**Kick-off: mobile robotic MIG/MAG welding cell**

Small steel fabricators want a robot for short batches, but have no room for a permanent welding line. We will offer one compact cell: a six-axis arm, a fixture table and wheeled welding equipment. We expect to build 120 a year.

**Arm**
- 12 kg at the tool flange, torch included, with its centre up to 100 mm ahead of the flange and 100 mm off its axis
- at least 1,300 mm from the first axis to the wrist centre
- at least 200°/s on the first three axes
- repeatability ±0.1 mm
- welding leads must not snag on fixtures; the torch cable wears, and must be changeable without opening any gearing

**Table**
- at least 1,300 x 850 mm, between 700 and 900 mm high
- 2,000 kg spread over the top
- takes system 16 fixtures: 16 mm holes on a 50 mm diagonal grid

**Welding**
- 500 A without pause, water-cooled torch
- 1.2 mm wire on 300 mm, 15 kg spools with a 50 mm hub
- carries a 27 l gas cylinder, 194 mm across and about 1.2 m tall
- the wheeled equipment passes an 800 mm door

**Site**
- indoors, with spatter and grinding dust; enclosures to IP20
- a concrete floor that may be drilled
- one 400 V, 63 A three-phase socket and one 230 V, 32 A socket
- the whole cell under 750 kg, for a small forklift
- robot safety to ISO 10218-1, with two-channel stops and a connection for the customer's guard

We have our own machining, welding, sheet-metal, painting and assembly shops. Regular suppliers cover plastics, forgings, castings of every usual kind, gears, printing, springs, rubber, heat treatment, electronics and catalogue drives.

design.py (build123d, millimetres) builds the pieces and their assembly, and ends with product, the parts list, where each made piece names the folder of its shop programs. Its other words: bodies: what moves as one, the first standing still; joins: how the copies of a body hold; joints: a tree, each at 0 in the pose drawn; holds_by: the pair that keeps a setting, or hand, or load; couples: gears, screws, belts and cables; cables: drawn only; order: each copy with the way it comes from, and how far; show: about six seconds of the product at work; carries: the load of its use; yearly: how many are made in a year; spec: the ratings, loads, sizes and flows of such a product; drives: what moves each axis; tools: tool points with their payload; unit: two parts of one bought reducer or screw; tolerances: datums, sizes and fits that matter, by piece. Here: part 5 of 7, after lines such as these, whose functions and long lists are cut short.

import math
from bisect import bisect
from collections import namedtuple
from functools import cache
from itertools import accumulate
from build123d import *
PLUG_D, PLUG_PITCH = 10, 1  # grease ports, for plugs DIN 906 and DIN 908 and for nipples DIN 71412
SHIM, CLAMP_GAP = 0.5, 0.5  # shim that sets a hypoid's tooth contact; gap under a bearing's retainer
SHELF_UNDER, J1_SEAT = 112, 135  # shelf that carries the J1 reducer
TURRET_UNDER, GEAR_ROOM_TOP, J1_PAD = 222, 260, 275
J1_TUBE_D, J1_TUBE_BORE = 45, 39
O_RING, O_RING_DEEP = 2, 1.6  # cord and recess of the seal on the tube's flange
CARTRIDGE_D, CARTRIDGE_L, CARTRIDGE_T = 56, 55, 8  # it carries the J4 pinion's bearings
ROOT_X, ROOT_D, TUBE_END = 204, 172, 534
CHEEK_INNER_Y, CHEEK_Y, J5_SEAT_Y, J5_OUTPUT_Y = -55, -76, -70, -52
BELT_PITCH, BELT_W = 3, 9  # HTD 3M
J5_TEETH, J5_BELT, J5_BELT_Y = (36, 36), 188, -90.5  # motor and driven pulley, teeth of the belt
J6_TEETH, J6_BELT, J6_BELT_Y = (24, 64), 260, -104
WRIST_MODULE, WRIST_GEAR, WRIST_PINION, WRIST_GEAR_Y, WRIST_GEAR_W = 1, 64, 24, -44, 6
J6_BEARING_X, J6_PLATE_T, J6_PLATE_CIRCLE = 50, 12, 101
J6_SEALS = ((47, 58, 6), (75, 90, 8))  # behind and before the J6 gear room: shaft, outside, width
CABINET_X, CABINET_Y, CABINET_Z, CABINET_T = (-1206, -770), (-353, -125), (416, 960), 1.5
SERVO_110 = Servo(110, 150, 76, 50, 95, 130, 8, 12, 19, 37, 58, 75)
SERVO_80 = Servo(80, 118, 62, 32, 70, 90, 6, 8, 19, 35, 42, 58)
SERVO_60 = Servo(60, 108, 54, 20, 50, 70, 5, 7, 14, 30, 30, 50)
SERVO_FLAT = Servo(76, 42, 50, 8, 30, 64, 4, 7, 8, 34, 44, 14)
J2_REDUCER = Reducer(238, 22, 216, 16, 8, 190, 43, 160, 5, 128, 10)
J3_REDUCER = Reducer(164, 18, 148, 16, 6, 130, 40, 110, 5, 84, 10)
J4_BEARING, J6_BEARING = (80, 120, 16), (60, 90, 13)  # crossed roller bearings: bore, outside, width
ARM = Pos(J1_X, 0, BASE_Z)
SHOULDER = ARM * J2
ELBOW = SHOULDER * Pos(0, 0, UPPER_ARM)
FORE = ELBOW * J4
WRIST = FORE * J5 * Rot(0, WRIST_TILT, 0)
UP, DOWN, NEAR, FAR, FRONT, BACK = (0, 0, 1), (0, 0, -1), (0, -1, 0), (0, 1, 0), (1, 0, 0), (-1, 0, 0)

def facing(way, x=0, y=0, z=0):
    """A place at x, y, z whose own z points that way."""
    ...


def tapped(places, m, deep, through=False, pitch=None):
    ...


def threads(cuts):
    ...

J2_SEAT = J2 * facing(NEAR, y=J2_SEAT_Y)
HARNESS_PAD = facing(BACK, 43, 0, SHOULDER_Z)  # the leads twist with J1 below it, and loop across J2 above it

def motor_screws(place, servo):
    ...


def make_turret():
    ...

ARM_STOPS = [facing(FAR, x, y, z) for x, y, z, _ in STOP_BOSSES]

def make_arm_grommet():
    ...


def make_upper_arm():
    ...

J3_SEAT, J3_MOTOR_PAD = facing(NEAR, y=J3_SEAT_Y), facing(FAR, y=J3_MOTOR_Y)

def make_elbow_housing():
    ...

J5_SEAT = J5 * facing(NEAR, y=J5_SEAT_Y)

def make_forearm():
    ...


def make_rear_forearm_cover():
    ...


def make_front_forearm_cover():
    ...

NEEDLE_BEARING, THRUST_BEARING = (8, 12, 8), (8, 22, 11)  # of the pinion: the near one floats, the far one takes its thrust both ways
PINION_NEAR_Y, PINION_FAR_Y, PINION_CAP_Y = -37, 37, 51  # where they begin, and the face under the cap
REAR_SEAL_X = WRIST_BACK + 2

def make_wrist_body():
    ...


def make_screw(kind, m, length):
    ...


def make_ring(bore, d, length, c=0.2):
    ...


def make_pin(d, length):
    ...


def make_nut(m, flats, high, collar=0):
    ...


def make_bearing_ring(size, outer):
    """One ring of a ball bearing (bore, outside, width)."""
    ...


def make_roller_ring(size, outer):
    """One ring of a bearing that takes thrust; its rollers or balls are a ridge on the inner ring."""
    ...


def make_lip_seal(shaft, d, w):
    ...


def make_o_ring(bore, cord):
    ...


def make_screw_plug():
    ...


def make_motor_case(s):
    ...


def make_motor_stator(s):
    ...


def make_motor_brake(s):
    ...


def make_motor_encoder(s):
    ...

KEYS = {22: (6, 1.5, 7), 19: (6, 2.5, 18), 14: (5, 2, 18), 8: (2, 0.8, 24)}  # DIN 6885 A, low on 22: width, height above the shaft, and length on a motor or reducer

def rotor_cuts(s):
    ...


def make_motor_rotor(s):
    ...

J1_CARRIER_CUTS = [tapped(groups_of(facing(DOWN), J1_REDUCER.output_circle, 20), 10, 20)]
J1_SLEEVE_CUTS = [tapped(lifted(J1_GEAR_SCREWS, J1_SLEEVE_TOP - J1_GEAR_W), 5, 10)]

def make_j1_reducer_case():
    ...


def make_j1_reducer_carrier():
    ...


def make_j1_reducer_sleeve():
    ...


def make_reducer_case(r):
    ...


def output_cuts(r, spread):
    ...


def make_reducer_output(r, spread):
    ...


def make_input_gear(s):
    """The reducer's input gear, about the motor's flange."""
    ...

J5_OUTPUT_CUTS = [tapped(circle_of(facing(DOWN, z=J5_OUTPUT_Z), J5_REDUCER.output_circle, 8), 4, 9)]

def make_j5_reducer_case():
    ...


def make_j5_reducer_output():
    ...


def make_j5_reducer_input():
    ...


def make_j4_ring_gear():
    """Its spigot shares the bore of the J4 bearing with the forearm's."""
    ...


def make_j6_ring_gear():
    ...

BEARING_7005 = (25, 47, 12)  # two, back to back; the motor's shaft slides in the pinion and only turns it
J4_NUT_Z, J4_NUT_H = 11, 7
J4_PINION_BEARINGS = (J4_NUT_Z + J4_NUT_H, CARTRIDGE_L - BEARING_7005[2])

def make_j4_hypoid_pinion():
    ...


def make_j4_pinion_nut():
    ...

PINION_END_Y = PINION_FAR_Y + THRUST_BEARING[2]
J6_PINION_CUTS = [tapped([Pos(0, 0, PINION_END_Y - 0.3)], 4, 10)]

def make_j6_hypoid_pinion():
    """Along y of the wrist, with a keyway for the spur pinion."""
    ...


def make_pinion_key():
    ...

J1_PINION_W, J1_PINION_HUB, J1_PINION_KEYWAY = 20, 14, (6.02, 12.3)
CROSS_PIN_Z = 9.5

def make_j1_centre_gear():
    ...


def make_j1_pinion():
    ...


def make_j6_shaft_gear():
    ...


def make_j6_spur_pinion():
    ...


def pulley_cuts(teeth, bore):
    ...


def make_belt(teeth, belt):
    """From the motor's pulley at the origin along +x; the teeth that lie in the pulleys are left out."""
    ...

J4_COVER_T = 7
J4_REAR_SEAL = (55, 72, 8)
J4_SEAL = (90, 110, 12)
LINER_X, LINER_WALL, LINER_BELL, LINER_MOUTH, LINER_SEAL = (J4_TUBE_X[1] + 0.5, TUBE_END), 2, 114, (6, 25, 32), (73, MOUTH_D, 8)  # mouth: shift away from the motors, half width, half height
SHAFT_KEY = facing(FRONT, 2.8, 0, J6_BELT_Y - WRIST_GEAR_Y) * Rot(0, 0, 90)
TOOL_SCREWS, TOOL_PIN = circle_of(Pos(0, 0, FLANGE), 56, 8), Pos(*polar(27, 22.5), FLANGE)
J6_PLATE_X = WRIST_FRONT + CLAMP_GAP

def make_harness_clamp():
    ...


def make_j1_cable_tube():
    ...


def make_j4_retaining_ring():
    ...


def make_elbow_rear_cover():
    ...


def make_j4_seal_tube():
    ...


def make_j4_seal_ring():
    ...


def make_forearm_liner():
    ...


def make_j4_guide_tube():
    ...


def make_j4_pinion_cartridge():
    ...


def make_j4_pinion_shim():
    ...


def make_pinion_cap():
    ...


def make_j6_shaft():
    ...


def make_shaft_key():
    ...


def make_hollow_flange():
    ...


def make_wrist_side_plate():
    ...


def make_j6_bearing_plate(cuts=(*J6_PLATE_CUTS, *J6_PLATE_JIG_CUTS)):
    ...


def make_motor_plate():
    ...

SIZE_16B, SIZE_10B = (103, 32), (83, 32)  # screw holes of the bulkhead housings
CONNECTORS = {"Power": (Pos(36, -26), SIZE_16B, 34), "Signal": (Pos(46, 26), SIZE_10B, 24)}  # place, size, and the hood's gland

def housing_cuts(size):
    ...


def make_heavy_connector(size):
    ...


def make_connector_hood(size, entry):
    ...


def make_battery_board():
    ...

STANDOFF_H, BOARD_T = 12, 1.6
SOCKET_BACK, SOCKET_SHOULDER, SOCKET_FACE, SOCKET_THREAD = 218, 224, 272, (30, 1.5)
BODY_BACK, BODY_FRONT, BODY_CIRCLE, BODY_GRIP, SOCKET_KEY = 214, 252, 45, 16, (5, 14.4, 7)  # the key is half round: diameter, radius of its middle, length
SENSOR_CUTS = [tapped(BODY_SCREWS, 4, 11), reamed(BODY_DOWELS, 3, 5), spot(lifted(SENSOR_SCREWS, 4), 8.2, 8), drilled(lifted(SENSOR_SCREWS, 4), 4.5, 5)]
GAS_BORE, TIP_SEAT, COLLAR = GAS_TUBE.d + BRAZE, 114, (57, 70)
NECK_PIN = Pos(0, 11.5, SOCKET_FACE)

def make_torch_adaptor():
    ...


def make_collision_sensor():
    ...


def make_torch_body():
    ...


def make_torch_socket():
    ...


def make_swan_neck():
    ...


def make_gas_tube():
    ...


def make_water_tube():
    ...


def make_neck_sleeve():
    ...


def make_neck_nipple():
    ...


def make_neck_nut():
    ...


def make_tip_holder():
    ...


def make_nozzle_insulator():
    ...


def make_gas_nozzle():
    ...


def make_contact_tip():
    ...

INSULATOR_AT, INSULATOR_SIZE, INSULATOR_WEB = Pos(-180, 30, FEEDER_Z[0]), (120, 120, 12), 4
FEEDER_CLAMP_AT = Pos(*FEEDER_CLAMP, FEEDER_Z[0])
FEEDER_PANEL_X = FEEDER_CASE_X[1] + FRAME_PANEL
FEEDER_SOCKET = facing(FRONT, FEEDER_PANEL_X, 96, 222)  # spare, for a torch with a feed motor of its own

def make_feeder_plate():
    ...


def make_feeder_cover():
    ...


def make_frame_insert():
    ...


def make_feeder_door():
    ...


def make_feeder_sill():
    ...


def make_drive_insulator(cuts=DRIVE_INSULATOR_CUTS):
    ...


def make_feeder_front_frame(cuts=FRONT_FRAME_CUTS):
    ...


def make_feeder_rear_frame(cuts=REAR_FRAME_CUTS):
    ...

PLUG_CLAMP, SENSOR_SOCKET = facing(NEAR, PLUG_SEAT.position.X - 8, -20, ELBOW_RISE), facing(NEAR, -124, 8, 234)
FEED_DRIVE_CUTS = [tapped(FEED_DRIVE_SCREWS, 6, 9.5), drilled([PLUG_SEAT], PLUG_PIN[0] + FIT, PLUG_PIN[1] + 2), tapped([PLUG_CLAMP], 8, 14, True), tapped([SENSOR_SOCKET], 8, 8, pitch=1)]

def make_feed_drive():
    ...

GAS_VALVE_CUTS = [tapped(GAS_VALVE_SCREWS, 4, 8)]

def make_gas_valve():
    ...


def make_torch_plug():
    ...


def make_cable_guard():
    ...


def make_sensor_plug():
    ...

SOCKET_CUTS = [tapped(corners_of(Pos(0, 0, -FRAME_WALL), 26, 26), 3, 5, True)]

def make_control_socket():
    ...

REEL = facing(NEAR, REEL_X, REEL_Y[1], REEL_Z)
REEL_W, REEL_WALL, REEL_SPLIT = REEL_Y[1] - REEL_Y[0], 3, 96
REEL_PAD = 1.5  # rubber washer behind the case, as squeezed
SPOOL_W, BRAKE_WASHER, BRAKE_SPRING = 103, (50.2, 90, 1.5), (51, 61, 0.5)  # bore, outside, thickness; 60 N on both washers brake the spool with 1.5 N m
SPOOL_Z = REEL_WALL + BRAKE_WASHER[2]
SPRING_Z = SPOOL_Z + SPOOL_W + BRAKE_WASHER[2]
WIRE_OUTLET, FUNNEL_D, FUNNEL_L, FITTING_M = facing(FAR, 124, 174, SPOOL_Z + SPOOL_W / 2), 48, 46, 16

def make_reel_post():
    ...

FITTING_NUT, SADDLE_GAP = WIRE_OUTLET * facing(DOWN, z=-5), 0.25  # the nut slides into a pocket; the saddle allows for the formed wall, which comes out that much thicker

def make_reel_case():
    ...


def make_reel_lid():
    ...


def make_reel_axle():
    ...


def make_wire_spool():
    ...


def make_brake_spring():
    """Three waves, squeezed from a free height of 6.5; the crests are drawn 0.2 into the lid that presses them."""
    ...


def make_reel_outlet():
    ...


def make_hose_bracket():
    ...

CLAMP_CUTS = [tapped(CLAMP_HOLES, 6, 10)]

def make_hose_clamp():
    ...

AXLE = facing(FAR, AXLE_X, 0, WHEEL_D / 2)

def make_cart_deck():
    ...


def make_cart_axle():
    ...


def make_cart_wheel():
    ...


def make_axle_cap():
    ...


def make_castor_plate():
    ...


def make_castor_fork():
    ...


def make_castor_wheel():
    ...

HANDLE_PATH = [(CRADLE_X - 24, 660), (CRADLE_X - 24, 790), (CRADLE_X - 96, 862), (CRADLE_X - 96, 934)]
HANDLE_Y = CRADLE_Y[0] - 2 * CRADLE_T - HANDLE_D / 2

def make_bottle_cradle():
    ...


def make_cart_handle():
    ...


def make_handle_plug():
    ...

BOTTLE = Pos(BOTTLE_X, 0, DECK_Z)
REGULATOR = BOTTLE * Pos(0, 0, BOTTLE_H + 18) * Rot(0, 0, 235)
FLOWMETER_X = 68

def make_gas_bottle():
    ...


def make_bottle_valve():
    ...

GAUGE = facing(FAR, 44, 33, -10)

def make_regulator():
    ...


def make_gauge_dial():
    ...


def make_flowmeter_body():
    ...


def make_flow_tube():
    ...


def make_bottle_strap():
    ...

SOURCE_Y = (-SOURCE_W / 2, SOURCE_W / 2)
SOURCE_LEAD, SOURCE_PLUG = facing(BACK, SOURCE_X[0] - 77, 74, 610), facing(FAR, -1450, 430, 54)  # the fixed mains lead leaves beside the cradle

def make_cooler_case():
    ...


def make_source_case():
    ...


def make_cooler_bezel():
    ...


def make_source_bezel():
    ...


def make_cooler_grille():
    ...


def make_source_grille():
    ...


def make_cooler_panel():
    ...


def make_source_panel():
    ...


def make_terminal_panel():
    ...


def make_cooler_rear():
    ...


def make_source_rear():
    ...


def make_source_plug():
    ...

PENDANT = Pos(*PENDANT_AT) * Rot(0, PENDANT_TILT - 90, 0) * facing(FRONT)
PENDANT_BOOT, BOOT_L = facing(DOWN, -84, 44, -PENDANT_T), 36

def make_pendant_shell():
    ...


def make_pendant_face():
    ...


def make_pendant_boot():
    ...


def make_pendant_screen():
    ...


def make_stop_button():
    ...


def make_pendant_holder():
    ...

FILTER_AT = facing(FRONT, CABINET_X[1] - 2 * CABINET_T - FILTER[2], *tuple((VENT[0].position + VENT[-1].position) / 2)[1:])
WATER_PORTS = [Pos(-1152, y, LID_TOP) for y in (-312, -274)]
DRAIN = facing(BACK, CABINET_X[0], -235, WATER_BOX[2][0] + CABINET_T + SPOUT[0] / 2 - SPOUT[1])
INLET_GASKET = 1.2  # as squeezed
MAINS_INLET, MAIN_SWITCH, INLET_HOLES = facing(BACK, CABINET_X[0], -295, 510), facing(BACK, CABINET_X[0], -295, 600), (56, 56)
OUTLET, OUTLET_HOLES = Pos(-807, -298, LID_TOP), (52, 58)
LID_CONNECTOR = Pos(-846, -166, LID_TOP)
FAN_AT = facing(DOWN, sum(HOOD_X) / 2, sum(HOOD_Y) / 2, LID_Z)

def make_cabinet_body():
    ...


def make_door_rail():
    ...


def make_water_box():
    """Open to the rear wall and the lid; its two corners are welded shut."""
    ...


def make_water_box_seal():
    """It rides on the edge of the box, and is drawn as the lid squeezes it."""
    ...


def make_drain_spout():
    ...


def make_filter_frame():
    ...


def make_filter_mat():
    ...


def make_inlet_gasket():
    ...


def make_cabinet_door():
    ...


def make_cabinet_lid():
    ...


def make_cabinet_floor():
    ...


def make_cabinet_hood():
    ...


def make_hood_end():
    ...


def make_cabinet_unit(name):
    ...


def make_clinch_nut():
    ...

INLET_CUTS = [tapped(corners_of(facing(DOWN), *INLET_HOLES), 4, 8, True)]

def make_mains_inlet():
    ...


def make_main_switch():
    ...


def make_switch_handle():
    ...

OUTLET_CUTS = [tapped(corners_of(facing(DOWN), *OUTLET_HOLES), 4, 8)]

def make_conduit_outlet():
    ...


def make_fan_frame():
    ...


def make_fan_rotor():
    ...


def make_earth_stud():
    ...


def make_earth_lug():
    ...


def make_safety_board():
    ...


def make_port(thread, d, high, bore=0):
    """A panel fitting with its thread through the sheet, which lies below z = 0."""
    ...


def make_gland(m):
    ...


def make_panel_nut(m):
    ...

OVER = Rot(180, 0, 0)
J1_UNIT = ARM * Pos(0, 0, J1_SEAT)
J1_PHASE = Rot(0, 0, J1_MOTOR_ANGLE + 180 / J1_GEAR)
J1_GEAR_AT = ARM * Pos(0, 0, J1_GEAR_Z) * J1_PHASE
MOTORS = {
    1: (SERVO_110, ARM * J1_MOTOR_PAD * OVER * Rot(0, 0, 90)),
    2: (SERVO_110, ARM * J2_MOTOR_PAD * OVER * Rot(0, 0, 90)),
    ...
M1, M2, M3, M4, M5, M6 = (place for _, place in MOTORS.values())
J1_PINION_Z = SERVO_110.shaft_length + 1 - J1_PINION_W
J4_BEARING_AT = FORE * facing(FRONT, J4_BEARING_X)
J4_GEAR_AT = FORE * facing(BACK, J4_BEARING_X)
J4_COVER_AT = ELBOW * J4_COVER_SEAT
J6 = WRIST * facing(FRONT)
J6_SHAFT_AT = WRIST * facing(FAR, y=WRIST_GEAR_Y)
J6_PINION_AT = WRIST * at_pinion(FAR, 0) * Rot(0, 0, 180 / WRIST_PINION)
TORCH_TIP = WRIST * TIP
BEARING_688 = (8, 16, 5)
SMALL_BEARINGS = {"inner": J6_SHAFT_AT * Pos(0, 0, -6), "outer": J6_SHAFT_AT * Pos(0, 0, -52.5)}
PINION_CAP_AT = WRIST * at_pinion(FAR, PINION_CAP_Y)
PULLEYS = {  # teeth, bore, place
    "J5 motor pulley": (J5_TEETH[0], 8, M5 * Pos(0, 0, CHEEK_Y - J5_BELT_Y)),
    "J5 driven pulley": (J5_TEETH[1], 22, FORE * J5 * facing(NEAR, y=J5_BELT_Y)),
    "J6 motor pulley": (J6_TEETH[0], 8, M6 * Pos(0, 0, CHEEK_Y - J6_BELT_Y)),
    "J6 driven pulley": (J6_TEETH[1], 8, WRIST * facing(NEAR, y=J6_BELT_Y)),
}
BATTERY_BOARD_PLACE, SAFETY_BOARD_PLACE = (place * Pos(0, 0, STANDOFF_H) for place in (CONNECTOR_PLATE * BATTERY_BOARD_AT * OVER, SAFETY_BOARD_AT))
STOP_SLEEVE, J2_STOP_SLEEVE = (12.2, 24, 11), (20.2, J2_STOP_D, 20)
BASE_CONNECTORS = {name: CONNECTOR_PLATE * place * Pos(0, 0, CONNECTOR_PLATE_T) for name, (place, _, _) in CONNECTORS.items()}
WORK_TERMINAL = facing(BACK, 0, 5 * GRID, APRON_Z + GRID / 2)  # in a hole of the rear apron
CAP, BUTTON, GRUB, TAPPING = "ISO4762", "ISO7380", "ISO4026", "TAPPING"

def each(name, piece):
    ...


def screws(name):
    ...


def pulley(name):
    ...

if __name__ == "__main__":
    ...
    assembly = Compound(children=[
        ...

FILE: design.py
        BASE_CONNECTORS["Power"] * make_heavy_connector(SIZE_16B),  # Power connector-1
        BASE_CONNECTORS["Power"] * make_connector_hood(*CONNECTORS["Power"][1:]),  # Power hood-1
        BASE_CONNECTORS["Signal"] * make_heavy_connector(SIZE_10B),  # Signal connector-1
        BASE_CONNECTORS["Signal"] * make_connector_hood(*CONNECTORS["Signal"][1:]),  # Signal hood-1
        *each("Battery board spacer", make_nut(3, 5.5, STANDOFF_H)),  # Battery board spacer
        BATTERY_BOARD_PLACE * make_battery_board(),  # Battery board-1
        ARM * Pos(0, 0, SHELF_UNDER) * make_j1_cable_tube(),  # J1 cable tube-1
        ARM * Pos(0, 0, SHELF_UNDER + O_RING_DEEP / 2) * make_o_ring(J1_TUBE_D, O_RING),  # J1 tube seal-1
        ARM * HARNESS_PAD * make_harness_clamp(),  # Harness clamp-1
        J1_UNIT * make_j1_reducer_carrier(),  # J1 reducer carrier-1
        J1_UNIT * make_j1_reducer_case(),  # J1 reducer case-1
        J1_UNIT * J1_PHASE * make_j1_reducer_sleeve(),  # J1 reducer sleeve-1
        J1_GEAR_AT * make_j1_centre_gear(),  # J1 centre gear-1
        ARM * make_turret(),  # Turret-1
        *each("Turret grease plug", make_screw_plug()),  # Turret grease plug
        ARM * Pos(0, 0, J1_PAD - 0.5) * OVER * make_lip_seal(J1_TUBE_D, 62, 8),  # J1 seal-1
        M1 * make_motor_case(SERVO_110),  # J1 motor case-1
        M1 * make_motor_stator(SERVO_110),  # J1 motor stator-1
        M1 * make_motor_rotor(SERVO_110),  # J1 motor rotor-1
        M1 * make_motor_brake(SERVO_110),  # J1 motor brake-1
        M1 * make_motor_encoder(SERVO_110),  # J1 motor encoder-1
        M2 * make_motor_case(SERVO_110),  # J2 motor case-1
        M2 * make_motor_stator(SERVO_110),  # J2 motor stator-1
        M2 * make_motor_rotor(SERVO_110),  # J2 motor rotor-1
        M2 * make_motor_brake(SERVO_110),  # J2 motor brake-1
        M2 * make_motor_encoder(SERVO_110),  # J2 motor encoder-1
        M3 * make_motor_case(SERVO_80),  # J3 motor case-1
        M3 * make_motor_stator(SERVO_80),  # J3 motor stator-1
        M3 * make_motor_rotor(SERVO_80),  # J3 motor rotor-1
        M3 * make_motor_brake(SERVO_80),  # J3 motor brake-1
        M3 * make_motor_encoder(SERVO_80),  # J3 motor encoder-1
        M4 * make_motor_case(SERVO_60),  # J4 motor case-1
        M4 * make_motor_stator(SERVO_60),  # J4 motor stator-1
        M4 * make_motor_rotor(SERVO_60),  # J4 motor rotor-1
        M4 * make_motor_brake(SERVO_60),  # J4 motor brake-1
        M4 * make_motor_encoder(SERVO_60),  # J4 motor encoder-1
        M5 * make_motor_case(SERVO_FLAT),  # J5 motor case-1
        M5 * make_motor_stator(SERVO_FLAT),  # J5 motor stator-1
        M5 * make_motor_rotor(SERVO_FLAT),  # J5 motor rotor-1
        M5 * make_motor_brake(SERVO_FLAT),  # J5 motor brake-1
        M5 * make_motor_encoder(SERVO_FLAT),  # J5 motor encoder-1
        M6 * make_motor_case(SERVO_FLAT),  # J6 motor case-1
        M6 * make_motor_stator(SERVO_FLAT),  # J6 motor stator-1
        M6 * make_motor_rotor(SERVO_FLAT),  # J6 motor rotor-1
        M6 * make_motor_brake(SERVO_FLAT),  # J6 motor brake-1
        M6 * make_motor_encoder(SERVO_FLAT),  # J6 motor encoder-1
        M1 * Pos(0, 0, J1_PINION_Z) * make_j1_pinion(),  # J1 pinion-1
        M1 * Pos(0, 0, J1_PINION_Z + J1_PINION_W) * make_ring(6.4, 26, 2),  # J1 pinion washer-1
        ARM * J2_SEAT * make_reducer_case(J2_REDUCER),  # J2 reducer case-1
        ARM * J2_SEAT * make_reducer_output(J2_REDUCER, 22),  # J2 reducer output-1
        M2 * make_input_gear(SERVO_110),  # J2 reducer input gear-1
        SHOULDER * make_upper_arm(),  # Upper arm-1
        *each("Arm grommet", make_arm_grommet()),  # Arm grommet
        *each("Arm grease plug", make_screw(GRUB, PLUG_D, 8)),  # Arm grease plug
        SHOULDER * ARM_STOPS[0] * make_ring(*J2_STOP_SLEEVE),  # J2 stop sleeve-1
        SHOULDER * ARM_STOPS[1] * make_ring(*STOP_SLEEVE),  # J3 stop sleeve-1
        *each("Hose bracket", make_hose_bracket()),  # Hose bracket
        *each("Arm hose clamp", make_hose_clamp()),  # Arm hose clamp
        ELBOW * J3_SEAT * make_reducer_case(J3_REDUCER),  # J3 reducer case-1
        ELBOW * J3_SEAT * make_reducer_output(J3_REDUCER, 29),  # J3 reducer output-1
        M3 * make_input_gear(SERVO_80),  # J3 reducer input gear-1
        ELBOW * make_elbow_housing(),  # Elbow housing-1
        *each("Elbow grease plug", make_screw_plug()),  # Elbow grease plug
        J4_BEARING_AT * make_roller_ring(J4_BEARING, True),  # J4 bearing outer ring-1
        J4_BEARING_AT * make_roller_ring(J4_BEARING, False),  # J4 bearing inner ring-1
        J4_BEARING_AT * Pos(0, 0, J4_BEARING[2]) * make_j4_retaining_ring(),  # J4 retaining ring-1
        J4_BEARING_AT * Pos(0, 0, J4_BEARING[2] + 15) * OVER * make_lip_seal(*J4_SEAL),  # J4 seal-1
        J4_GEAR_AT * make_j4_ring_gear(),  # J4 ring gear-1
        M4 * make_j4_hypoid_pinion(),  # J4 hypoid pinion-1
        J4_GEAR_AT * make_ring(J4_BEARING[0] + 0.1, 90, SHIM, 0.05),  # J4 gear shim-1
        M4 * make_j4_pinion_cartridge(),  # J4 pinion cartridge-1
        M4 * Pos(0, 0, CARTRIDGE_T) * make_j4_pinion_shim(),  # J4 pinion shim-1
        M4 * Pos(0, 0, J4_PINION_BEARINGS[0]) * make_roller_ring(BEARING_7005, True),  # Lower pinion bearing outer ring-1
        M4 * Pos(0, 0, J4_PINION_BEARINGS[0]) * make_roller_ring(BEARING_7005, False),  # Lower pinion bearing inner ring-1
        M4 * Pos(0, 0, J4_PINION_BEARINGS[1]) * make_roller_ring(BEARING_7005, True),  # Upper pinion bearing outer ring-1
        M4 * Pos(0, 0, J4_PINION_BEARINGS[1]) * make_roller_ring(BEARING_7005, False),  # Upper pinion bearing inner ring-1
        M4 * Pos(0, 0, J4_NUT_Z) * make_j4_pinion_nut(),  # J4 pinion nut-1
        J4_COVER_AT * make_elbow_rear_cover(),  # Elbow rear cover-1
        J4_COVER_AT * Pos(0, 0, J4_COVER_T) * OVER * make_lip_seal(*J4_REAR_SEAL),  # J4 rear seal-1
        FORE * facing(FRONT) * make_j4_seal_tube(),  # J4 seal tube-1
        FORE * facing(FRONT) * make_j4_guide_tube(),  # J4 guide tube-1
        FORE * make_forearm(),  # Forearm-1
        FORE * facing(FRONT) * make_j4_seal_ring(),  # J4 seal ring-1
        FORE * facing(FRONT) * make_forearm_liner(),  # Forearm liner-1
        FORE * facing(FRONT, TUBE_END - LINER_SEAL[2]) * make_ring(*LINER_SEAL),  # Liner seal-1
        FORE * make_rear_forearm_cover(),  # Rear forearm cover-1

        FORE * make_front_forearm_cover(),  # Front forearm cover-1
        *each("Motor plate", make_motor_plate()),  # Motor plate
        pulley("J5 motor pulley"),  # J5 motor pulley-1
        pulley("J5 driven pulley"),  # J5 driven pulley-1
        pulley("J6 motor pulley"),  # J6 motor pulley-1
        pulley("J6 driven pulley"),  # J6 driven pulley-1
        PULLEYS["J5 motor pulley"][2] * make_belt(J5_TEETH, J5_BELT),  # J5 belt-1
        PULLEYS["J6 motor pulley"][2] * make_belt(J6_TEETH, J6_BELT),  # J6 belt-1
        FORE * J5_SEAT * make_j5_reducer_case(),  # J5 reducer case-1
        WRIST * facing(NEAR, y=J5_SEAT_Y) * make_j5_reducer_output(),  # J5 reducer output-1
        FORE * J5_SEAT * make_j5_reducer_input(),  # J5 reducer input-1
        WRIST * make_wrist_side_plate(),  # Wrist side plate-1
        WRIST * make_wrist_body(),  # Wrist body-1
        *each("Wrist dowel", make_pin(4, 12)),  # Wrist dowel
        J6_SHAFT_AT * make_j6_shaft(),  # J6 shaft-1
        J6_SHAFT_AT * SHAFT_KEY * make_shaft_key(),  # Shaft key-1
        J6_SHAFT_AT * make_j6_shaft_gear(),  # J6 shaft gear-1
        J6_SHAFT_AT * facing(FRONT, -8, 0, CROSS_PIN_Z) * make_ring(1.8, 3.04, 16),  # Cross pin-1
        SMALL_BEARINGS["inner"] * make_bearing_ring(BEARING_688, True),  # Inner shaft bearing outer ring-1
        SMALL_BEARINGS["inner"] * make_bearing_ring(BEARING_688, False),  # Inner shaft bearing inner ring-1
        SMALL_BEARINGS["outer"] * make_bearing_ring(BEARING_688, True),  # Outer shaft bearing outer ring-1
        SMALL_BEARINGS["outer"] * make_bearing_ring(BEARING_688, False),  # Outer shaft bearing inner ring-1
        J6_PINION_AT * Pos(0, 0, PINION_NEAR_Y) * make_ring(NEEDLE_BEARING[0] + 0.03, *NEEDLE_BEARING[1:]),  # Near pinion bearing-1
        J6_PINION_AT * Pos(0, 0, PINION_FAR_Y) * make_roller_ring(THRUST_BEARING, True),  # Far pinion bearing outer ring-1
        J6_PINION_AT * Pos(0, 0, PINION_FAR_Y) * make_roller_ring(THRUST_BEARING, False),  # Far pinion bearing inner ring-1
        J6_PINION_AT * Pos(0, 0, PINION_FAR_Y - SHIM) * make_ring(8.1, 12, SHIM, 0.05),  # J6 pinion shim-1
        J6_PINION_AT * Pos(0, 0, PINION_END_Y) * make_ring(4.3, 12, 1.5),  # J6 pinion washer-1
        J6_PINION_AT * make_j6_hypoid_pinion(),  # J6 hypoid pinion-1
        J6_PINION_AT * make_pinion_key(),  # Pinion key-1
        J6_PINION_AT * Pos(0, 0, WRIST_GEAR_Y) * make_j6_spur_pinion(),  # J6 spur pinion-1
        PINION_CAP_AT * Pos(0, 0, CLAMP_GAP) * make_pinion_cap(),  # Pinion cap-1
        *each("Wrist grease plug", make_screw_plug()),  # Wrist grease plug
        J6 * Pos(0, 0, REAR_SEAL_X) * make_lip_seal(*J6_SEALS[0]),  # J6 rear seal-1
        J6 * Pos(0, 0, J6_PLATE_X + J6_PLATE_T) * OVER * make_lip_seal(*J6_SEALS[1]),  # J6 front seal-1
        J6 * Pos(0, 0, J6_BEARING_X) * make_roller_ring(J6_BEARING, True),  # J6 bearing outer ring-1
        J6 * Pos(0, 0, J6_BEARING_X) * make_roller_ring(J6_BEARING, False),  # J6 bearing inner ring-1
        J6 * Pos(0, 0, J6_PLATE_X) * make_j6_bearing_plate(),  # J6 bearing plate-1
        J6 * make_j6_ring_gear(),  # J6 ring gear-1
        J6 * make_hollow_flange(),  # Hollow flange-1
        J6 * TOOL_PIN * Pos(0, 0, -5) * make_pin(4, 10),  # Tool pin-1
        J6 * make_torch_adaptor(),  # Torch adaptor-1
        J6 * make_collision_sensor(),  # Collision sensor-1
        J6 * make_torch_body(),  # Torch body-1
        WRIST * make_swan_neck(),  # Swan neck-1
        WRIST * make_gas_tube(),  # Gas tube-1
        WRIST * make_water_tube(),  # Water tube-1
        WRIST * make_neck_sleeve(),  # Neck sleeve-1
        J6 * make_neck_nipple(),  # Neck nipple-1
        J6 * NECK_PIN * Pos(0, 0, -4) * make_pin(2.5, 8),  # Neck pin-1
        J6 * make_neck_nut(),  # Neck nut-1
        J6 * make_torch_socket(),  # Torch socket-1
        *each("Socket seal", make_o_ring(18, 1.5)),  # Socket seal
        J6 * Pos(0, 0, BODY_FRONT) * make_ring(SOCKET_THREAD[0], 37, 4),  # Socket nut-1
        *each("Sensor dowel", make_pin(3, 10)),  # Sensor dowel
        TORCH_TIP * make_tip_holder(),  # Tip holder-1
        TORCH_TIP * make_nozzle_insulator(),  # Nozzle insulator-1
        TORCH_TIP * make_gas_nozzle(),  # Gas nozzle-1
        TORCH_TIP * make_contact_tip(),  # Contact tip-1
        *each("Frame nut", make_nut(4, 7, 3.2, 1.8)),  # Frame nut
        *each("Frame insert", make_frame_insert()),  # Frame insert
        ELBOW * make_feeder_plate(),  # Feeder plate-1
        ELBOW * make_feeder_cover(),  # Feeder cover-1
        ELBOW * make_feeder_door(),  # Feeder door-1
        ELBOW * make_feeder_sill(),  # Feeder sill-1
        ELBOW * INSULATOR_AT * make_drive_insulator(),  # Drive insulator-1
        *each("Insulator nut", make_nut(6, 10, 5.2, 1.8)),  # Insulator nut
        ELBOW * make_feeder_front_frame(),  # Feeder front frame-1
        ELBOW * make_feeder_rear_frame(),  # Feeder rear frame-1
        ELBOW * make_feed_drive(),  # Feed drive-1
        ELBOW * make_gas_valve(),  # Gas valve-1
        FORE * facing(FRONT, FEEDER_PANEL_X) * make_torch_plug(),  # Torch plug-1
        FORE * facing(FRONT, FEEDER_PANEL_X) * make_cable_guard(),  # Cable guard-1
        ELBOW * SENSOR_SOCKET * make_sensor_plug(),  # Sensor plug-1
        ELBOW * FEEDER_SOCKET * make_control_socket(),  # Control socket-1
        ELBOW * FEEDER_CLAMP_AT * make_hose_clamp(),  # Feeder hose clamp-1
        ARM * make_reel_post(),  # Reel post-1
        ARM * REEL * make_reel_case(),  # Reel case-1
        ARM * REEL * make_reel_lid(),  # Reel lid-1
        ARM * REEL * make_reel_axle(),  # Reel axle-1
        ARM * REEL * Pos(0, 0, -REEL_PAD) * make_ring(25, 70, REEL_PAD),  # Reel pad-1
        ARM * REEL * Pos(0, 0, REEL_W - 0.2) * make_ring(8.4, 24, 2),  # Reel lid washer-1
        ARM * REEL * Pos(0, 0, SPOOL_Z) * make_wire_spool(),  # Wire spool-1
        *each("Reel brake washer", make_ring(*BRAKE_WASHER)),  # Reel brake washer
        ARM * REEL * Pos(0, 0, SPRING_Z) * make_brake_spring(),  # Reel brake spring-1
        ARM * REEL * make_reel_outlet(),  # Reel outlet-1
        ARM * REEL * WIRE_OUTLET * make_gland(FITTING_M),  # Conduit fitting-1
        ARM * REEL * FITTING_NUT * make_panel_nut(FITTING_M),  # Conduit fitting nut-1
        *each("Reel outlet nut", make_nut(4, 7, 3.2, 1.8)),  # Reel outlet nut
        make_cart_deck(),  # Cart deck-1
        AXLE * make_cart_axle(),  # Cart axle-1
        *each("Cart wheel", make_cart_wheel()),  # Cart wheel
        *each("Axle cap", make_axle_cap()),  # Axle cap
        *each("Castor plate", make_castor_plate()),  # Castor plate
        *each("Castor fork", make_castor_fork()),  # Castor fork
        *each("Castor wheel", make_castor_wheel()),  # Castor wheel
        *each("Castor nut", make_nut(8, 13, 6.8, 2.4)),  # Castor nut
        make_bottle_cradle(),  # Bottle cradle-1
        make_cart_handle(),  # Cart handle-1
        Pos(HANDLE_PATH[-1][0], HANDLE_Y, HANDLE_PATH[-1][1]) * make_handle_plug(),  # Handle plug-1
        BOTTLE * make_gas_bottle(),  # Gas bottle-1
        REGULATOR * make_bottle_valve(),  # Bottle valve-1
        REGULATOR * make_regulator(),  # Regulator-1
        REGULATOR * GAUGE * make_gauge_dial(),  # Gauge dial-1
        REGULATOR * Pos(FLOWMETER_X, 0, 0) * make_flowmeter_body(),  # Flowmeter body-1
        REGULATOR * Pos(FLOWMETER_X, 0, 0) * make_flow_tube(),  # Flow tube-1
        *each("Bottle strap", make_bottle_strap()),  # Bottle strap
        make_cooler_case(),  # Cooler case-1
        make_cooler_bezel(),  # Cooler bezel-1
        make_cooler_grille(),  # Cooler grille-1
        make_cooler_panel(),  # Cooler panel-1
        make_cooler_rear(),  # Cooler rear-1
        make_source_case(),  # Source case-1
        make_source_bezel(),  # Source bezel-1
        make_source_grille(),  # Source grille-1
        make_source_panel(),  # Source panel-1
        make_terminal_panel(),  # Terminal panel-1
        make_source_rear(),  # Source rear-1
        SOURCE_PLUG * make_source_plug(),  # Source plug-1
        make_pendant_holder(),  # Pendant holder-1
        PENDANT * make_pendant_shell(),  # Pendant shell-1
        PENDANT * make_pendant_face(),  # Pendant face-1
        PENDANT * make_pendant_screen(),  # Pendant screen-1
        PENDANT * PENDANT_BOOT * make_pendant_boot(),  # Pendant boot-1
        PENDANT * Pos(86, 205, 1) * make_stop_button(),  # Emergency stop button-1
        make_cabinet_body(),  # Cabinet body-1
        make_cabinet_door(),  # Cabinet door-1
        make_cabinet_lid(),  # Cabinet lid-1
        make_cabinet_floor(),  # Cabinet floor-1
        make_cabinet_hood(),  # Cabinet hood-1
        *each("Hood end", make_hood_end()),  # Hood end
        *each("Door rail", make_door_rail()),  # Door rail
        make_water_box(),  # Water box-1
        *each("Clinch nut", make_clinch_nut()),  # Clinch nut
        make_water_box_seal(),  # Water box seal-1
        DRAIN * Pos(0, 0, -CABINET_T) * make_drain_spout(),  # Drain spout-1
        FILTER_AT * make_filter_frame(),  # Filter frame-1
        FILTER_AT * Pos(0, 0, CABINET_T) * make_filter_mat(),  # Filter mat-1
        MAINS_INLET * make_inlet_gasket(),  # Inlet gasket-1
        MAINS_INLET * Pos(0, 0, INLET_GASKET) * make_mains_inlet(),  # Mains inlet-1
        MAIN_SWITCH * make_main_switch(),  # Main switch-1
        MAIN_SWITCH * make_switch_handle(),  # Switch handle-1
        *each("Cabinet spacer", make_ring(8.4, 18, SOURCE_Y[0] - CABINET_Y[1])),  # Cabinet spacer
        make_cabinet_unit("drive"),  # Servo drive-1
        make_cabinet_unit("computer"),  # Motion computer-1
        make_cabinet_unit("supply"),  # Power supply-1
        make_cabinet_unit("contactors"),  # Contactor pair-1
        make_cabinet_unit("feed"),  # Feed controller-1
        *each("Safety board spacer", make_nut(3, 5.5, STANDOFF_H)),  # Safety board spacer
        SAFETY_BOARD_PLACE * make_safety_board(),  # Safety board-1
        WATER_PORTS[0] * make_port(16, 24, 32),  # Water supply coupling-1
        WATER_PORTS[1] * make_port(16, 24, 32),  # Water return coupling-1
        *each("Cabinet stop button", make_port(22, 44, 22)),  # Cabinet stop button
        *each("M20 gland", make_gland(20)),  # M20 gland
        *each("M20 gland nut", make_panel_nut(20)),  # M20 gland nut
        *each("M25 gland", make_gland(25)),  # M25 gland
        *each("M25 gland nut", make_panel_nut(25)),  # M25 gland nut
        *each("M32 gland", make_gland(32)),  # M32 gland
        *each("M32 gland nut", make_panel_nut(32)),  # M32 gland nut
        *each("M40 gland", make_gland(40)),  # M40 gland
        *each("M40 gland nut", make_panel_nut(40)),  # M40 gland nut
        *each("Button nut", make_panel_nut(22)),  # Button nut
        *each("Coupling nut", make_panel_nut(16)),  # Coupling nut
        WORK_TERMINAL * make_port(16, 34, 30),  # Work terminal-1
        *each("Terminal nut", make_panel_nut(16)),  # Terminal nut
        FAN_AT * make_fan_frame(),  # Fan frame-1
        FAN_AT * make_fan_rotor(),  # Fan rotor-1
        *each("Earth stud", make_earth_stud()),  # Earth stud
        *each("Earth lug", make_earth_lug()),  # Earth lug
        *each("Earth nut", make_nut(6, 10, 5.2, 1.8)),  # Earth nut
        OUTLET * make_conduit_outlet(),  # Conduit outlet-1
        LID_CONNECTOR * make_heavy_connector(SIZE_10B),  # Lid connector-1
        *screws("Leg screw"),  # Leg screw
        *screws("Tie screw"),  # Tie screw
        *screws("Base cover screw"),  # Base cover screw
        *screws("Anchor screw"),  # Anchor screw
        *screws("Carrier screw"),  # Carrier screw
        *screws("J1 tube screw"),  # J1 tube screw
        *screws("J1 stop screw, thread lock"),  # J1 stop screw, thread lock
        *screws("Connector plate screw"),  # Connector plate screw
        *screws("Base connector screw"),  # Base connector screw
        *screws("Battery spacer screw"),  # Battery spacer screw
        *screws("Battery board screw"),  # Battery board screw
        *screws("J1 case screw"),  # J1 case screw
        *screws("Centre gear screw, thread lock"),  # Centre gear screw, thread lock
        *screws("J1 pinion screw, thread lock"),  # J1 pinion screw, thread lock
        *screws("J1 motor screw"),  # J1 motor screw
        *screws("J2 motor screw"),  # J2 motor screw
        *screws("J3 motor screw"),  # J3 motor screw
        *screws("J4 motor screw"),  # J4 motor screw
        *screws("J2 case screw"),  # J2 case screw
        *screws("J2 input screw, thread lock"),  # J2 input screw, thread lock
        *screws("J2 hub screw"),  # J2 hub screw
        *screws("J3 case screw"),  # J3 case screw
        *screws("J3 input screw, thread lock"),  # J3 input screw, thread lock
        *screws("J3 hub screw"),  # J3 hub screw
        *screws("J2 stop screw, thread lock"),  # J2 stop screw, thread lock
        *screws("J3 stop screw, thread lock"),  # J3 stop screw, thread lock
        *screws("Harness clamp screw"),  # Harness clamp screw
        *screws("Bracket screw, thread lock"),  # Bracket screw, thread lock
        *screws("Arm clamp screw"),  # Arm clamp screw
        *screws("J4 ring screw"),  # J4 ring screw
        *screws("J4 gear screw, thread lock"),  # J4 gear screw, thread lock
        *screws("Rear cover screw"),  # Rear cover screw
        *screws("J5 case screw"),  # J5 case screw
        *screws("Wrist motor screw, thread lock"),  # Wrist motor screw, thread lock
        *screws("Motor plate screw, thread lock"),  # Motor plate screw, thread lock
        *screws("Forearm cover screw"),  # Forearm cover screw
        *screws("J5 motor pulley screw, thread lock"),  # J5 motor pulley screw, thread lock
        *screws("J5 driven pulley screw, thread lock"),  # J5 driven pulley screw, thread lock
        *screws("J6 motor pulley screw, thread lock"),  # J6 motor pulley screw, thread lock
        *screws("J6 driven pulley screw, thread lock"),  # J6 driven pulley screw, thread lock
        *screws("J5 output screw, thread lock"),  # J5 output screw, thread lock
        *screws("Wrist screw"),  # Wrist screw
        *screws("J6 plate screw"),  # J6 plate screw
        *screws("J6 pinion screw, thread lock"),  # J6 pinion screw, thread lock
        *screws("Pinion cap screw, thread lock"),  # Pinion cap screw, thread lock
        *screws("J6 gear screw, thread lock"),  # J6 gear screw, thread lock
        *screws("Adaptor screw"),  # Adaptor screw
        *screws("Sensor screw, thread lock"),  # Sensor screw, thread lock
        *screws("Torch body screw, thread lock"),  # Torch body screw, thread lock
        *screws("Feeder plate screw, thread lock"),  # Feeder plate screw, thread lock
        *screws("Frame screw"),  # Frame screw
        *screws("Feeder case screw"),  # Feeder case screw
        *screws("Feed drive screw, thread lock"),  # Feed drive screw, thread lock
        *screws("Plug clamp screw"),  # Plug clamp screw
        *screws("Insulator screw"),  # Insulator screw
        *screws("Feeder clamp screw, thread lock"),  # Feeder clamp screw, thread lock
        *screws("Gas valve screw"),  # Gas valve screw
        *screws("Socket screw"),  # Socket screw
        *screws("Post screw, thread lock"),  # Post screw, thread lock
        *screws("Reel axle screw, thread lock"),  # Reel axle screw, thread lock
        *screws("Reel outlet screw"),  # Reel outlet screw
        *screws("Reel lid screw"),  # Reel lid screw
        *screws("Castor screw"),  # Castor screw
        *screws("Cooler screw"),  # Cooler screw
        *screws("Stack screw"),  # Stack screw
        *screws("Holder screw"),  # Holder screw
        *screws("Hanger screw"),  # Hanger screw
        *screws("Unit screw"),  # Unit screw
        *screws("Inlet screw"),  # Inlet screw
        *screws("Safety spacer screw"),  # Safety spacer screw
        *screws("Safety board screw"),  # Safety board screw
        *screws("Outlet screw"),  # Outlet screw
        *screws("Lid connector screw"),  # Lid connector screw
        *screws("Fan screw"),  # Fan screw
        *screws("Rim screw"),  # Rim screw
        *screws("Door screw"),  # Door screw
    ])

# ======================================================================================================================
# The product
# ======================================================================================================================
WHITE, BLACK, YELLOW, GREY, DARK = "white paint", "black paint", "#f2c400 plastic", "#8c8c8c paint", "#4a4a4c paint"
STEEL, S235, S355, DC01, ALU = "bright steel", "mild steel S235", "structural steel S355", "steel DC01", "aluminium 6061-T6"


def made(material, finish, *names, **more):
    return {n: {"folder": n.lower().replace(" ", "_"), "material": material, "finish": finish, **more} for n in names}


def bought(what, material, finish, grams, cuts=(), **more):
    return {"bought": what, "material": material, "finish": finish, "grams": grams, **({"threads": threads(cuts)} if cuts else {}), **more}


def thread(male, d, pitch, z0, z1):
    return [{"male": male, "d": d, "pitch": pitch, "from": [0, 0, z0], "to": [0, 0, z1]}]


def unit(what, parts):
    return {name: bought(what, *part) for name, part in parts.items()}


def servo_unit(n, rating, grams, finish):
    s = MOTORS[n][0]
    holes = [tapped(motor_screws(Location(), s), s.screw, 8)] if s is SERVO_FLAT else ()
    return unit(f"AC servo motor {rating}, absolute encoder", {
        f"J{n} motor case": ("aluminium", finish, round(0.33 * grams), holes), f"J{n} motor stator": ("electrical steel", "copper", round(0.3 * grams)),
        f"J{n} motor rotor": ("steel", STEEL, round(0.21 * grams), rotor_cuts(s)), f"J{n} motor brake": ("steel", "blackened steel", round(0.14 * grams)),
        f"J{n} motor encoder": ("plastic", "green plastic", round(0.02 * grams))})


def bearing(name, what, grams=None):
    return {f"{name} {ring} ring": bought(what, "bearing steel", "ground steel", grams[k]) if grams else {"bought": what} for k, ring in enumerate(("outer", "inner"))}


PAINTED_OVER = ("J2 hub screw", "J3 hub screw", "J3 case screw", "Forearm cover screw")
PIECES = {
    **made(S355, "#a8a8a8 steel", "Table top", "Long apron", "Short apron", "Long rib", "Cross rib", "Corner plate"),
    **made(S235, GREY, "Leg plate", "Table leg", "Pedestal leg", "Foot plate", "Long rail", "Short rail", "Pedestal plate", "Pedestal end", "Pedestal side", "Floor plate", "Base cover"),
    **made("cast iron", BLACK, "Base"),
    **made("cast iron", WHITE, "Turret"),
    **made("aluminium A356", WHITE, "Upper arm", "Elbow housing", "Forearm"),
    **made("aluminium A356", BLACK, "Wrist body"),
    **made("PA12", WHITE, "Rear forearm cover", "Front forearm cover"),
    **made(ALU, WHITE, "Elbow rear cover"),
    **made(ALU, "black anodised aluminium", "J1 cable tube", "Wrist side plate", "J6 bearing plate", "Torch adaptor", "Pinion cap"),
    **made(ALU, "aluminium", "J4 retaining ring", "Motor plate", "Reel axle"),
    **made(ALU, GREY, "Feeder plate"),
    **made("case-hardening steel 16MnCr5", STEEL, "J1 centre gear", "J1 pinion", "J6 shaft gear", "J6 spur pinion"),
    **made("alloy steel 42CrMo4", STEEL, "J6 shaft"),
    **made("steel C45", "blackened steel", "Hollow flange", "J4 seal tube", "J4 pinion cartridge"),
    **made("PA12", "black plastic", "J4 guide tube", "Forearm liner", "Reel outlet"),
    **made("case-hardening steel 16MnCr5", "ground steel", "J4 seal ring"),
    **made("phenolic laminate", "black plastic", "Torch body", "Neck nut", "Drive insulator"),
    **made("copper", "copper", "Swan neck", "Gas tube", "Water tube", "Tip holder"),
    **made("brass C360", "brass", "Neck nipple", "Gas nozzle"),
    **made(S235, BLACK, "Connector plate", "Cart handle"),
    **made(S355, BLACK, "Hose bracket", "Bottle cradle", "Pendant holder"),
    **made(S355, GREY, "Reel post"),
    **made(S355, DARK, "Cart deck"),
    **made(S235, DARK, "Cart axle"),
    **made(DC01, DARK, "Feeder cover", "Feeder door", "Feeder sill"),
    **made("ABS", YELLOW, "Feeder front frame", "Feeder rear frame"),
    **made("ABS", "black plastic", "Reel case", "Reel lid"),
    **made(DC01, WHITE, "Cabinet body", "Cabinet door", "Cabinet lid", "Cabinet floor", "Cabinet hood", "Hood end", "Door rail", "Water box", "Filter frame"),
    **made(S235, WHITE, "Drain spout"),
    **made("FR4", "green plastic", "Battery board", "Safety board"),
    **servo_unit(1, "110 frame, 230 V 1.8 kW, 5.7 N m, peak 17 N m, 5000 rpm, brake 8 N m", 7400, BLACK),
    **servo_unit(2, "110 frame, 230 V 2.2 kW, 7 N m, peak 21 N m, 5000 rpm, brake 10 N m", 7800, BLACK),
    **servo_unit(3, "80 frame, 230 V 1 kW, 3.2 N m, peak 10 N m, 5000 rpm, brake 3.8 N m", 3500, BLACK),
    **servo_unit(4, "60 frame, 230 V 400 W, 1.27 N m, peak 4 N m, 6000 rpm, brake 1.5 N m", 1500, "#b8b8b8 paint"),
    **servo_unit(5, "flat 76, 230 V 200 W, 0.64 N m, peak 1.9 N m, 6000 rpm, brake 0.8 N m", 700, BLACK),
    **servo_unit(6, "flat 76, 230 V 200 W, 0.64 N m, peak 1.9 N m, 6000 rpm, brake 0.8 N m", 700, BLACK),
    **unit("cycloidal reducer, hollow, size 50C, 32.5 to 1, 490 N m, with main bearings and seals", {
        "J1 reducer case": ("steel", "blackened steel", 5600), "J1 reducer carrier": ("steel", STEEL, 8200, J1_CARRIER_CUTS), "J1 reducer sleeve": ("steel", STEEL, 1200, J1_SLEEVE_CUTS)}),
    **unit("cycloidal reducer, size 80E, 121 to 1, 784 N m, with main bearings and seal", {
        "J2 reducer case": ("steel", WHITE, 5300), "J2 reducer output": ("steel", STEEL, 7800, output_cuts(J2_REDUCER, 22)), "J2 reducer input gear": ("steel", STEEL, 300)}),
    **unit("cycloidal reducer, size 42N, 105 to 1, 412 N m, with main bearings and seal", {
        "J3 reducer case": ("steel", WHITE, 2500), "J3 reducer output": ("steel", STEEL, 3600, output_cuts(J3_REDUCER, 29)), "J3 reducer input gear": ("steel", STEEL, 300)}),
    **unit("hypoid reducer set 134, 50 to 1, 60 N m", {"J4 ring gear": ("steel", STEEL, 1300), "J4 hypoid pinion": ("steel", STEEL, 270)}),
    **unit("strain wave reducer, flat hollow unit 20, 80 to 1, 34 N m, with crossed roller bearing", {
        "J5 reducer case": ("steel", "grey steel", 430), "J5 reducer output": ("steel", STEEL, 250, J5_OUTPUT_CUTS), "J5 reducer input": ("steel", STEEL, 75)}),
    **unit("hypoid reducer set 80, 50 to 1, 20 N m", {"J6 ring gear": ("steel", STEEL, 220), "J6 hypoid pinion": ("steel", STEEL, 65, J6_PINION_CUTS)}),
    **bearing("J4 bearing", "crossed roller bearing 80 x 120 x 16, split outer ring, 42.1 kN", (400, 300)),
    **bearing("J6 bearing", "crossed roller bearing 60 x 90 x 13, split outer ring, 24.3 kN", (170, 130)),
    **{k: v for name in ("Lower", "Upper") for k, v in bearing(f"{name} pinion bearing", "angular contact ball bearing 7005, 25 x 47 x 12, sealed, C0 7 kN", (45, 30)).items()},
    **bearing("Far pinion bearing", "double-row angular contact ball bearing 30/8, 8 x 22 x 11, C0 2.6 kN", (12, 8)),
    "Near pinion bearing": bought("drawn cup needle bearing HK0808, 8 x 12 x 8", "bearing steel", "ground steel", 3),
    **bearing("Inner shaft bearing", "BEARING 688"), **bearing("Outer shaft bearing", "BEARING 688"),
    **{name: bought(f"hubless HTD 3M pulley with two flanges, {teeth} teeth, for a belt of 9, bore {bore}" + " with keyway" * (bore in KEYS), "aluminium", "aluminium", round(0.024 * teeth ** 2), pulley_cuts(teeth, bore)) for name, (teeth, bore, _) in PULLEYS.items()},
    **{f"J{n} belt": bought(f"timing belt HTD 3M, 3 mm pitch, 9 wide, endless, {teeth * BELT_PITCH} long", "rubber", "black rubber", teeth // 16, flexible=True) for n, teeth in ((5, J5_BELT), (6, J6_BELT))},
    "J1 seal": bought("rotary shaft seal 45 x 62 x 8, type A, nbr", "rubber", "black rubber", 25),
    "J1 tube seal": {"bought": f"ORING {J1_TUBE_D}x{O_RING}"},
    "Arm grommet": bought("oval rubber grommet for an opening 44 x 48, wall 7", "rubber", "black rubber", 8, flexible=True),
    "J4 seal": bought("rotary shaft seal 90 x 110 x 12, type A, nbr", "rubber", "black rubber", 70),
    **{name: bought("rotary shaft seal {} x {} x {}, type A, nbr".format(*size), "rubber", "black rubber", size[1] * size[2] // 20) for name, size in zip(("J4 rear seal", "J6 rear seal", "J6 front seal"), (J4_REAR_SEAL, *J6_SEALS))},
    **{name: bought(f"peelable shim {size} x {SHIM}", "steel", STEEL, grams) for name, size, grams in (("J4 gear shim", "80 x 90", 5), ("J4 pinion shim", "with four holes, 56 x 80", 9), ("J6 pinion shim", "8 x 12", 0.3))},
    "J4 pinion nut": bought("self-locking bearing nut M25 x 1.5", "steel", STEEL, 28, threads=thread(False, 25, 1.5, 0, J4_NUT_H)),
    "J6 pinion washer": bought("shaft end washer 4.3 x 12 x 1.5", "steel", "zinc steel", 1),
    "J2 stop sleeve": bought("polyurethane stop sleeve 20 x 44 x 20 on a steel bush", "polyurethane", "black rubber", 70),
    **{n: bought("polyurethane stop sleeve 12 x 24 x 11 on a steel bush", "polyurethane", "black rubber", 10) for n in ("J1 stop sleeve", "J3 stop sleeve")},
    **{n: bought("screw plug DIN908 M10 x 1", "steel", finish, 7, threads=thread(True, PLUG_D, PLUG_PITCH, 0, -8)) for n, finish in (("Base plug", "blackened steel"), ("Turret grease plug", "zinc steel"), ("Elbow grease plug", WHITE), ("Wrist grease plug", "blackened steel"))},
    "Arm grease plug": bought("socket plug DIN906 M10 x 1", "steel", WHITE, 3, threads=thread(True, PLUG_D, PLUG_PITCH, 0, -8)),
    "Frame insert": bought("knurled press-in insert M4 with flange, for plastics", "brass", "brass", 1, threads=thread(False, 4, 0.7, -2.4, 2)),
    "Reel brake washer": bought("friction washer 50 x 90 x 1.5, fibre", "phenolic laminate", "black plastic", 9),
    "Reel brake spring": bought("wave washer 51 x 61 x 0.5, three waves, free height 6.5, 60 N at 4", "spring steel", "blackened steel", 3, flexible=True),
    "Conduit fitting": bought("collet fitting M16 x 1.5 for a wire conduit of 10", "PA6", "black plastic", 14, threads=thread(True, FITTING_M, 1.5, 0, -14)),
    "Reel outlet nut": {"bought": "ISO10511 M4"},
    "Liner seal": bought("self-adhesive EPDM foam strip 8 x 5", "foam", "black rubber", 2, flexible=True),
    "Water box seal": bought("EPDM edge seal for sheet of 1.5", "rubber", "black rubber", 8, flexible=True),
    "Inlet gasket": bought("EPDM flange gasket 72 x 72 x 1.5 for an appliance inlet", "rubber", "black rubber", 6),
    "Filter mat": bought("filter mat G4, flame-retardant, 88 x 260 x 15", "felt", "white fabric", 8),
    "Source plug": bought("plug IEC 60309, 3 poles and earth, 400 V 63 A, on the source's lead", "PA6", "#c8323c plastic", 600),
    "Reel lid washer": bought("EPDM sealing washer 8.4 x 24 x 2", "rubber", "black rubber", 2),
    "Reel pad": bought("EPDM washer 25 x 70 x 2", "rubber", "black rubber", 7),
    "Harness clamp": bought("two-part cable clamp block for four leads", "PA6", "black plastic", 16),
    "J1 pinion washer": bought("shaft end washer 6.4 x 26 x 2", "steel", "zinc steel", 8),
    "Pinion key": bought("parallel key DIN6885 2 x 2 x 6", "steel", STEEL, 0.2),
    "Shaft key": bought("parallel key DIN6885 A 2 x 2 x 10", "steel", STEEL, 0.3),
    "Table dowel": {"bought": "ISO2338 16x26"}, "Sensor dowel": {"bought": "ISO2338 3x10"}, "Neck pin": {"bought": "ISO2338 2.5x8"}, "Clinch nut": {"bought": "CLINCH M4"}, "Insulator nut": {"bought": "ISO7040 M6"},
    "Base dowel": {"bought": "ISO2338 12x24"}, "Wrist dowel": {"bought": "ISO2338 4x12"}, "Tool pin": {"bought": "ISO2338 4x10"}, "Cross pin": bought("slotted spring pin ISO8752 3 x 16", "spring steel", "blackened steel", 0.5),
    "Tie washer": {"bought": "ISO7089 M12"}, "Foot lock nut": {"bought": "ISO4035 M16", "finish": "blackened steel"}, "Castor nut": {"bought": "ISO7040 M8"}, "Frame nut": {"bought": "ISO10511 M4"},
    "Levelling foot": bought("machine foot M16 x 66, base 64, 1500 kg", "steel", "black rubber", 420, threads=thread(True, 16, 2, 34, 100)),
    **unit("heavy-duty connector set, size 16 B, keyed hood, modular: 9 poles 40 A, 20 poles 16 A, and earth", {"Power connector": ("aluminium", BLACK, 220, housing_cuts(SIZE_16B)), "Power hood": ("aluminium", BLACK, 300)}),
    **unit("heavy-duty connector set, size 10 B, keyed hood, 42 poles 10 A, and screen", {"Signal connector": ("aluminium", BLACK, 140, housing_cuts(SIZE_10B)), "Signal hood": ("aluminium", BLACK, 170)}),
    "Lid connector": bought("heavy-duty connector, size 10 B, bulkhead housing with insert, 10 poles 16 A", "aluminium", BLACK, 140, housing_cuts(SIZE_10B)),

    "Mains inlet": bought("flanged appliance inlet IEC 60309, 2 poles and earth, 230 V 32 A, IP44", "PA6", "#2f6fc4 plastic", 170, INLET_CUTS),
    "Main switch": bought("main switch 230 V 40 A, two poles, for a hole of 22", "PA6", "#d0d0d0 plastic", 130, threads=thread(True, 22, 1.5, 8.5, 0)),
    "Switch handle": bought("padlockable handle for a main switch, M22, with panel seal, IP65", "PA6", "#c8323c plastic", 50, threads=thread(False, 22, 1.5, 0, 11)),
    **{n: bought("hexagon standoff M3 x 12, tapped through", "brass", "brass", 2, threads=thread(False, 3, 0.5, 0, STANDOFF_H)) for n in ("Battery board spacer", "Safety board spacer")},
    **{n: bought("hinged conduit clamp 48", "PA6", "black plastic", 130, CLAMP_CUTS) for n in ("Arm hose clamp", "Feeder hose clamp")},
    "Conduit outlet": bought("flanged conduit elbow 48", "PA6", "black plastic", 150, OUTLET_CUTS),
    "Collision sensor": bought("torch mount with collision sensor 24 V, hollow, insulated", "aluminium", "aluminium", 1100, SENSOR_CUTS),
    "Contact tip": bought("contact tip M8 x 30, 1.2 mm wire", "copper", "copper", 14, threads=thread(True, 8, 1.25, TIP_SEAT, TIP_SEAT - 10)),
    "Feed drive": bought("four-roll wire feed drive with insulated gear motor 24 V 80 W and encoder, clamp for the power pin and insulated sensor socket", "aluminium", "aluminium", 2800, FEED_DRIVE_CUTS),
    "Gas valve": bought("gas solenoid valve 24 V 5 W", "brass", "brass", 220, GAS_VALVE_CUTS),
    "Torch plug": bought("power pin of a water-cooled torch cable 500 A, with hose and sensor tails", "brass", "brass", 300),
    "Cable guard": bought("rubber bend guard for a torch cable, for a panel hole of 38", "rubber", "black rubber", 170, flexible=True),
    "Sensor plug": bought("cable plug M8, 3 poles, keyed", "PA6", "black plastic", 6, threads=thread(True, 8, 1, 0, -6)),
    "Nozzle insulator": bought("ceramic nozzle insulator for a 500 A torch, silicon nitride, 1000 C, M18 x 1 inside and M24 x 1 outside", "ceramic", "black plastic", 22),
    "Torch socket": bought("neck socket of a water-cooled torch cable 500 A, keyed", "brass", "brass", 220, threads=thread(True, *SOCKET_THREAD, SOCKET_FACE, BODY_FRONT - 3)),
    "Socket nut": bought("round nut M30 x 1.5, 37 wide, 4 thick", "brass", "brass", 12, threads=thread(False, *SOCKET_THREAD, 0, 4)),
    "Socket seal": {"bought": "ORING 18x1.5", "material": "rubber FKM"},
    "Neck sleeve": bought("heat-shrink sleeve 24 to 8, thick wall, lined with adhesive", "rubber", "black rubber", 11, flexible=True),
    "Control socket": bought("circular flange socket, 7 poles", "zinc", BLACK, 30, SOCKET_CUTS),
    "Wire spool": bought("welding wire 1.2 mm on a D300 plastic spool, 15 kg", "steel", "copper", 15600, prop=True),
    "Cart wheel": bought("solid wheel 250 x 50, bore 20, plain bearing, rubber, 200 kg", "rubber", "black rubber", 2100),
    "Axle cap": bought("push-on axle cap 20", "steel", "zinc steel", 12),
    **unit("apparatus castor with open fork and pedal brake for wheel and swivel, wheel 125 x 34, holes 80 x 60, 100 kg", {"Castor plate": ("steel", BLACK, 260), "Castor fork": ("steel", BLACK, 420), "Castor wheel": ("rubber", "black rubber", 380)}),
    "Handle plug": bought("tube plug 25", "HDPE", "black plastic", 4),
    **unit("shielding gas cylinder 27 l, 200 bar, with valve", {"Gas bottle": ("steel", "#35702a paint", 38000), "Bottle valve": ("brass", "brass", 400)}),
    **unit("gas regulator with gauge and flowmeter", {
        "Regulator": ("brass", "brass", 450), "Gauge dial": ("PC", "white plastic", 2), "Flowmeter body": ("aluminium", BLACK, 90), "Flow tube": ("PC", "#9a9a9a plastic", 30)}),
    "Bottle strap": bought("cylinder strap 40 wide", "webbing", "black fabric", 90, flexible=True),
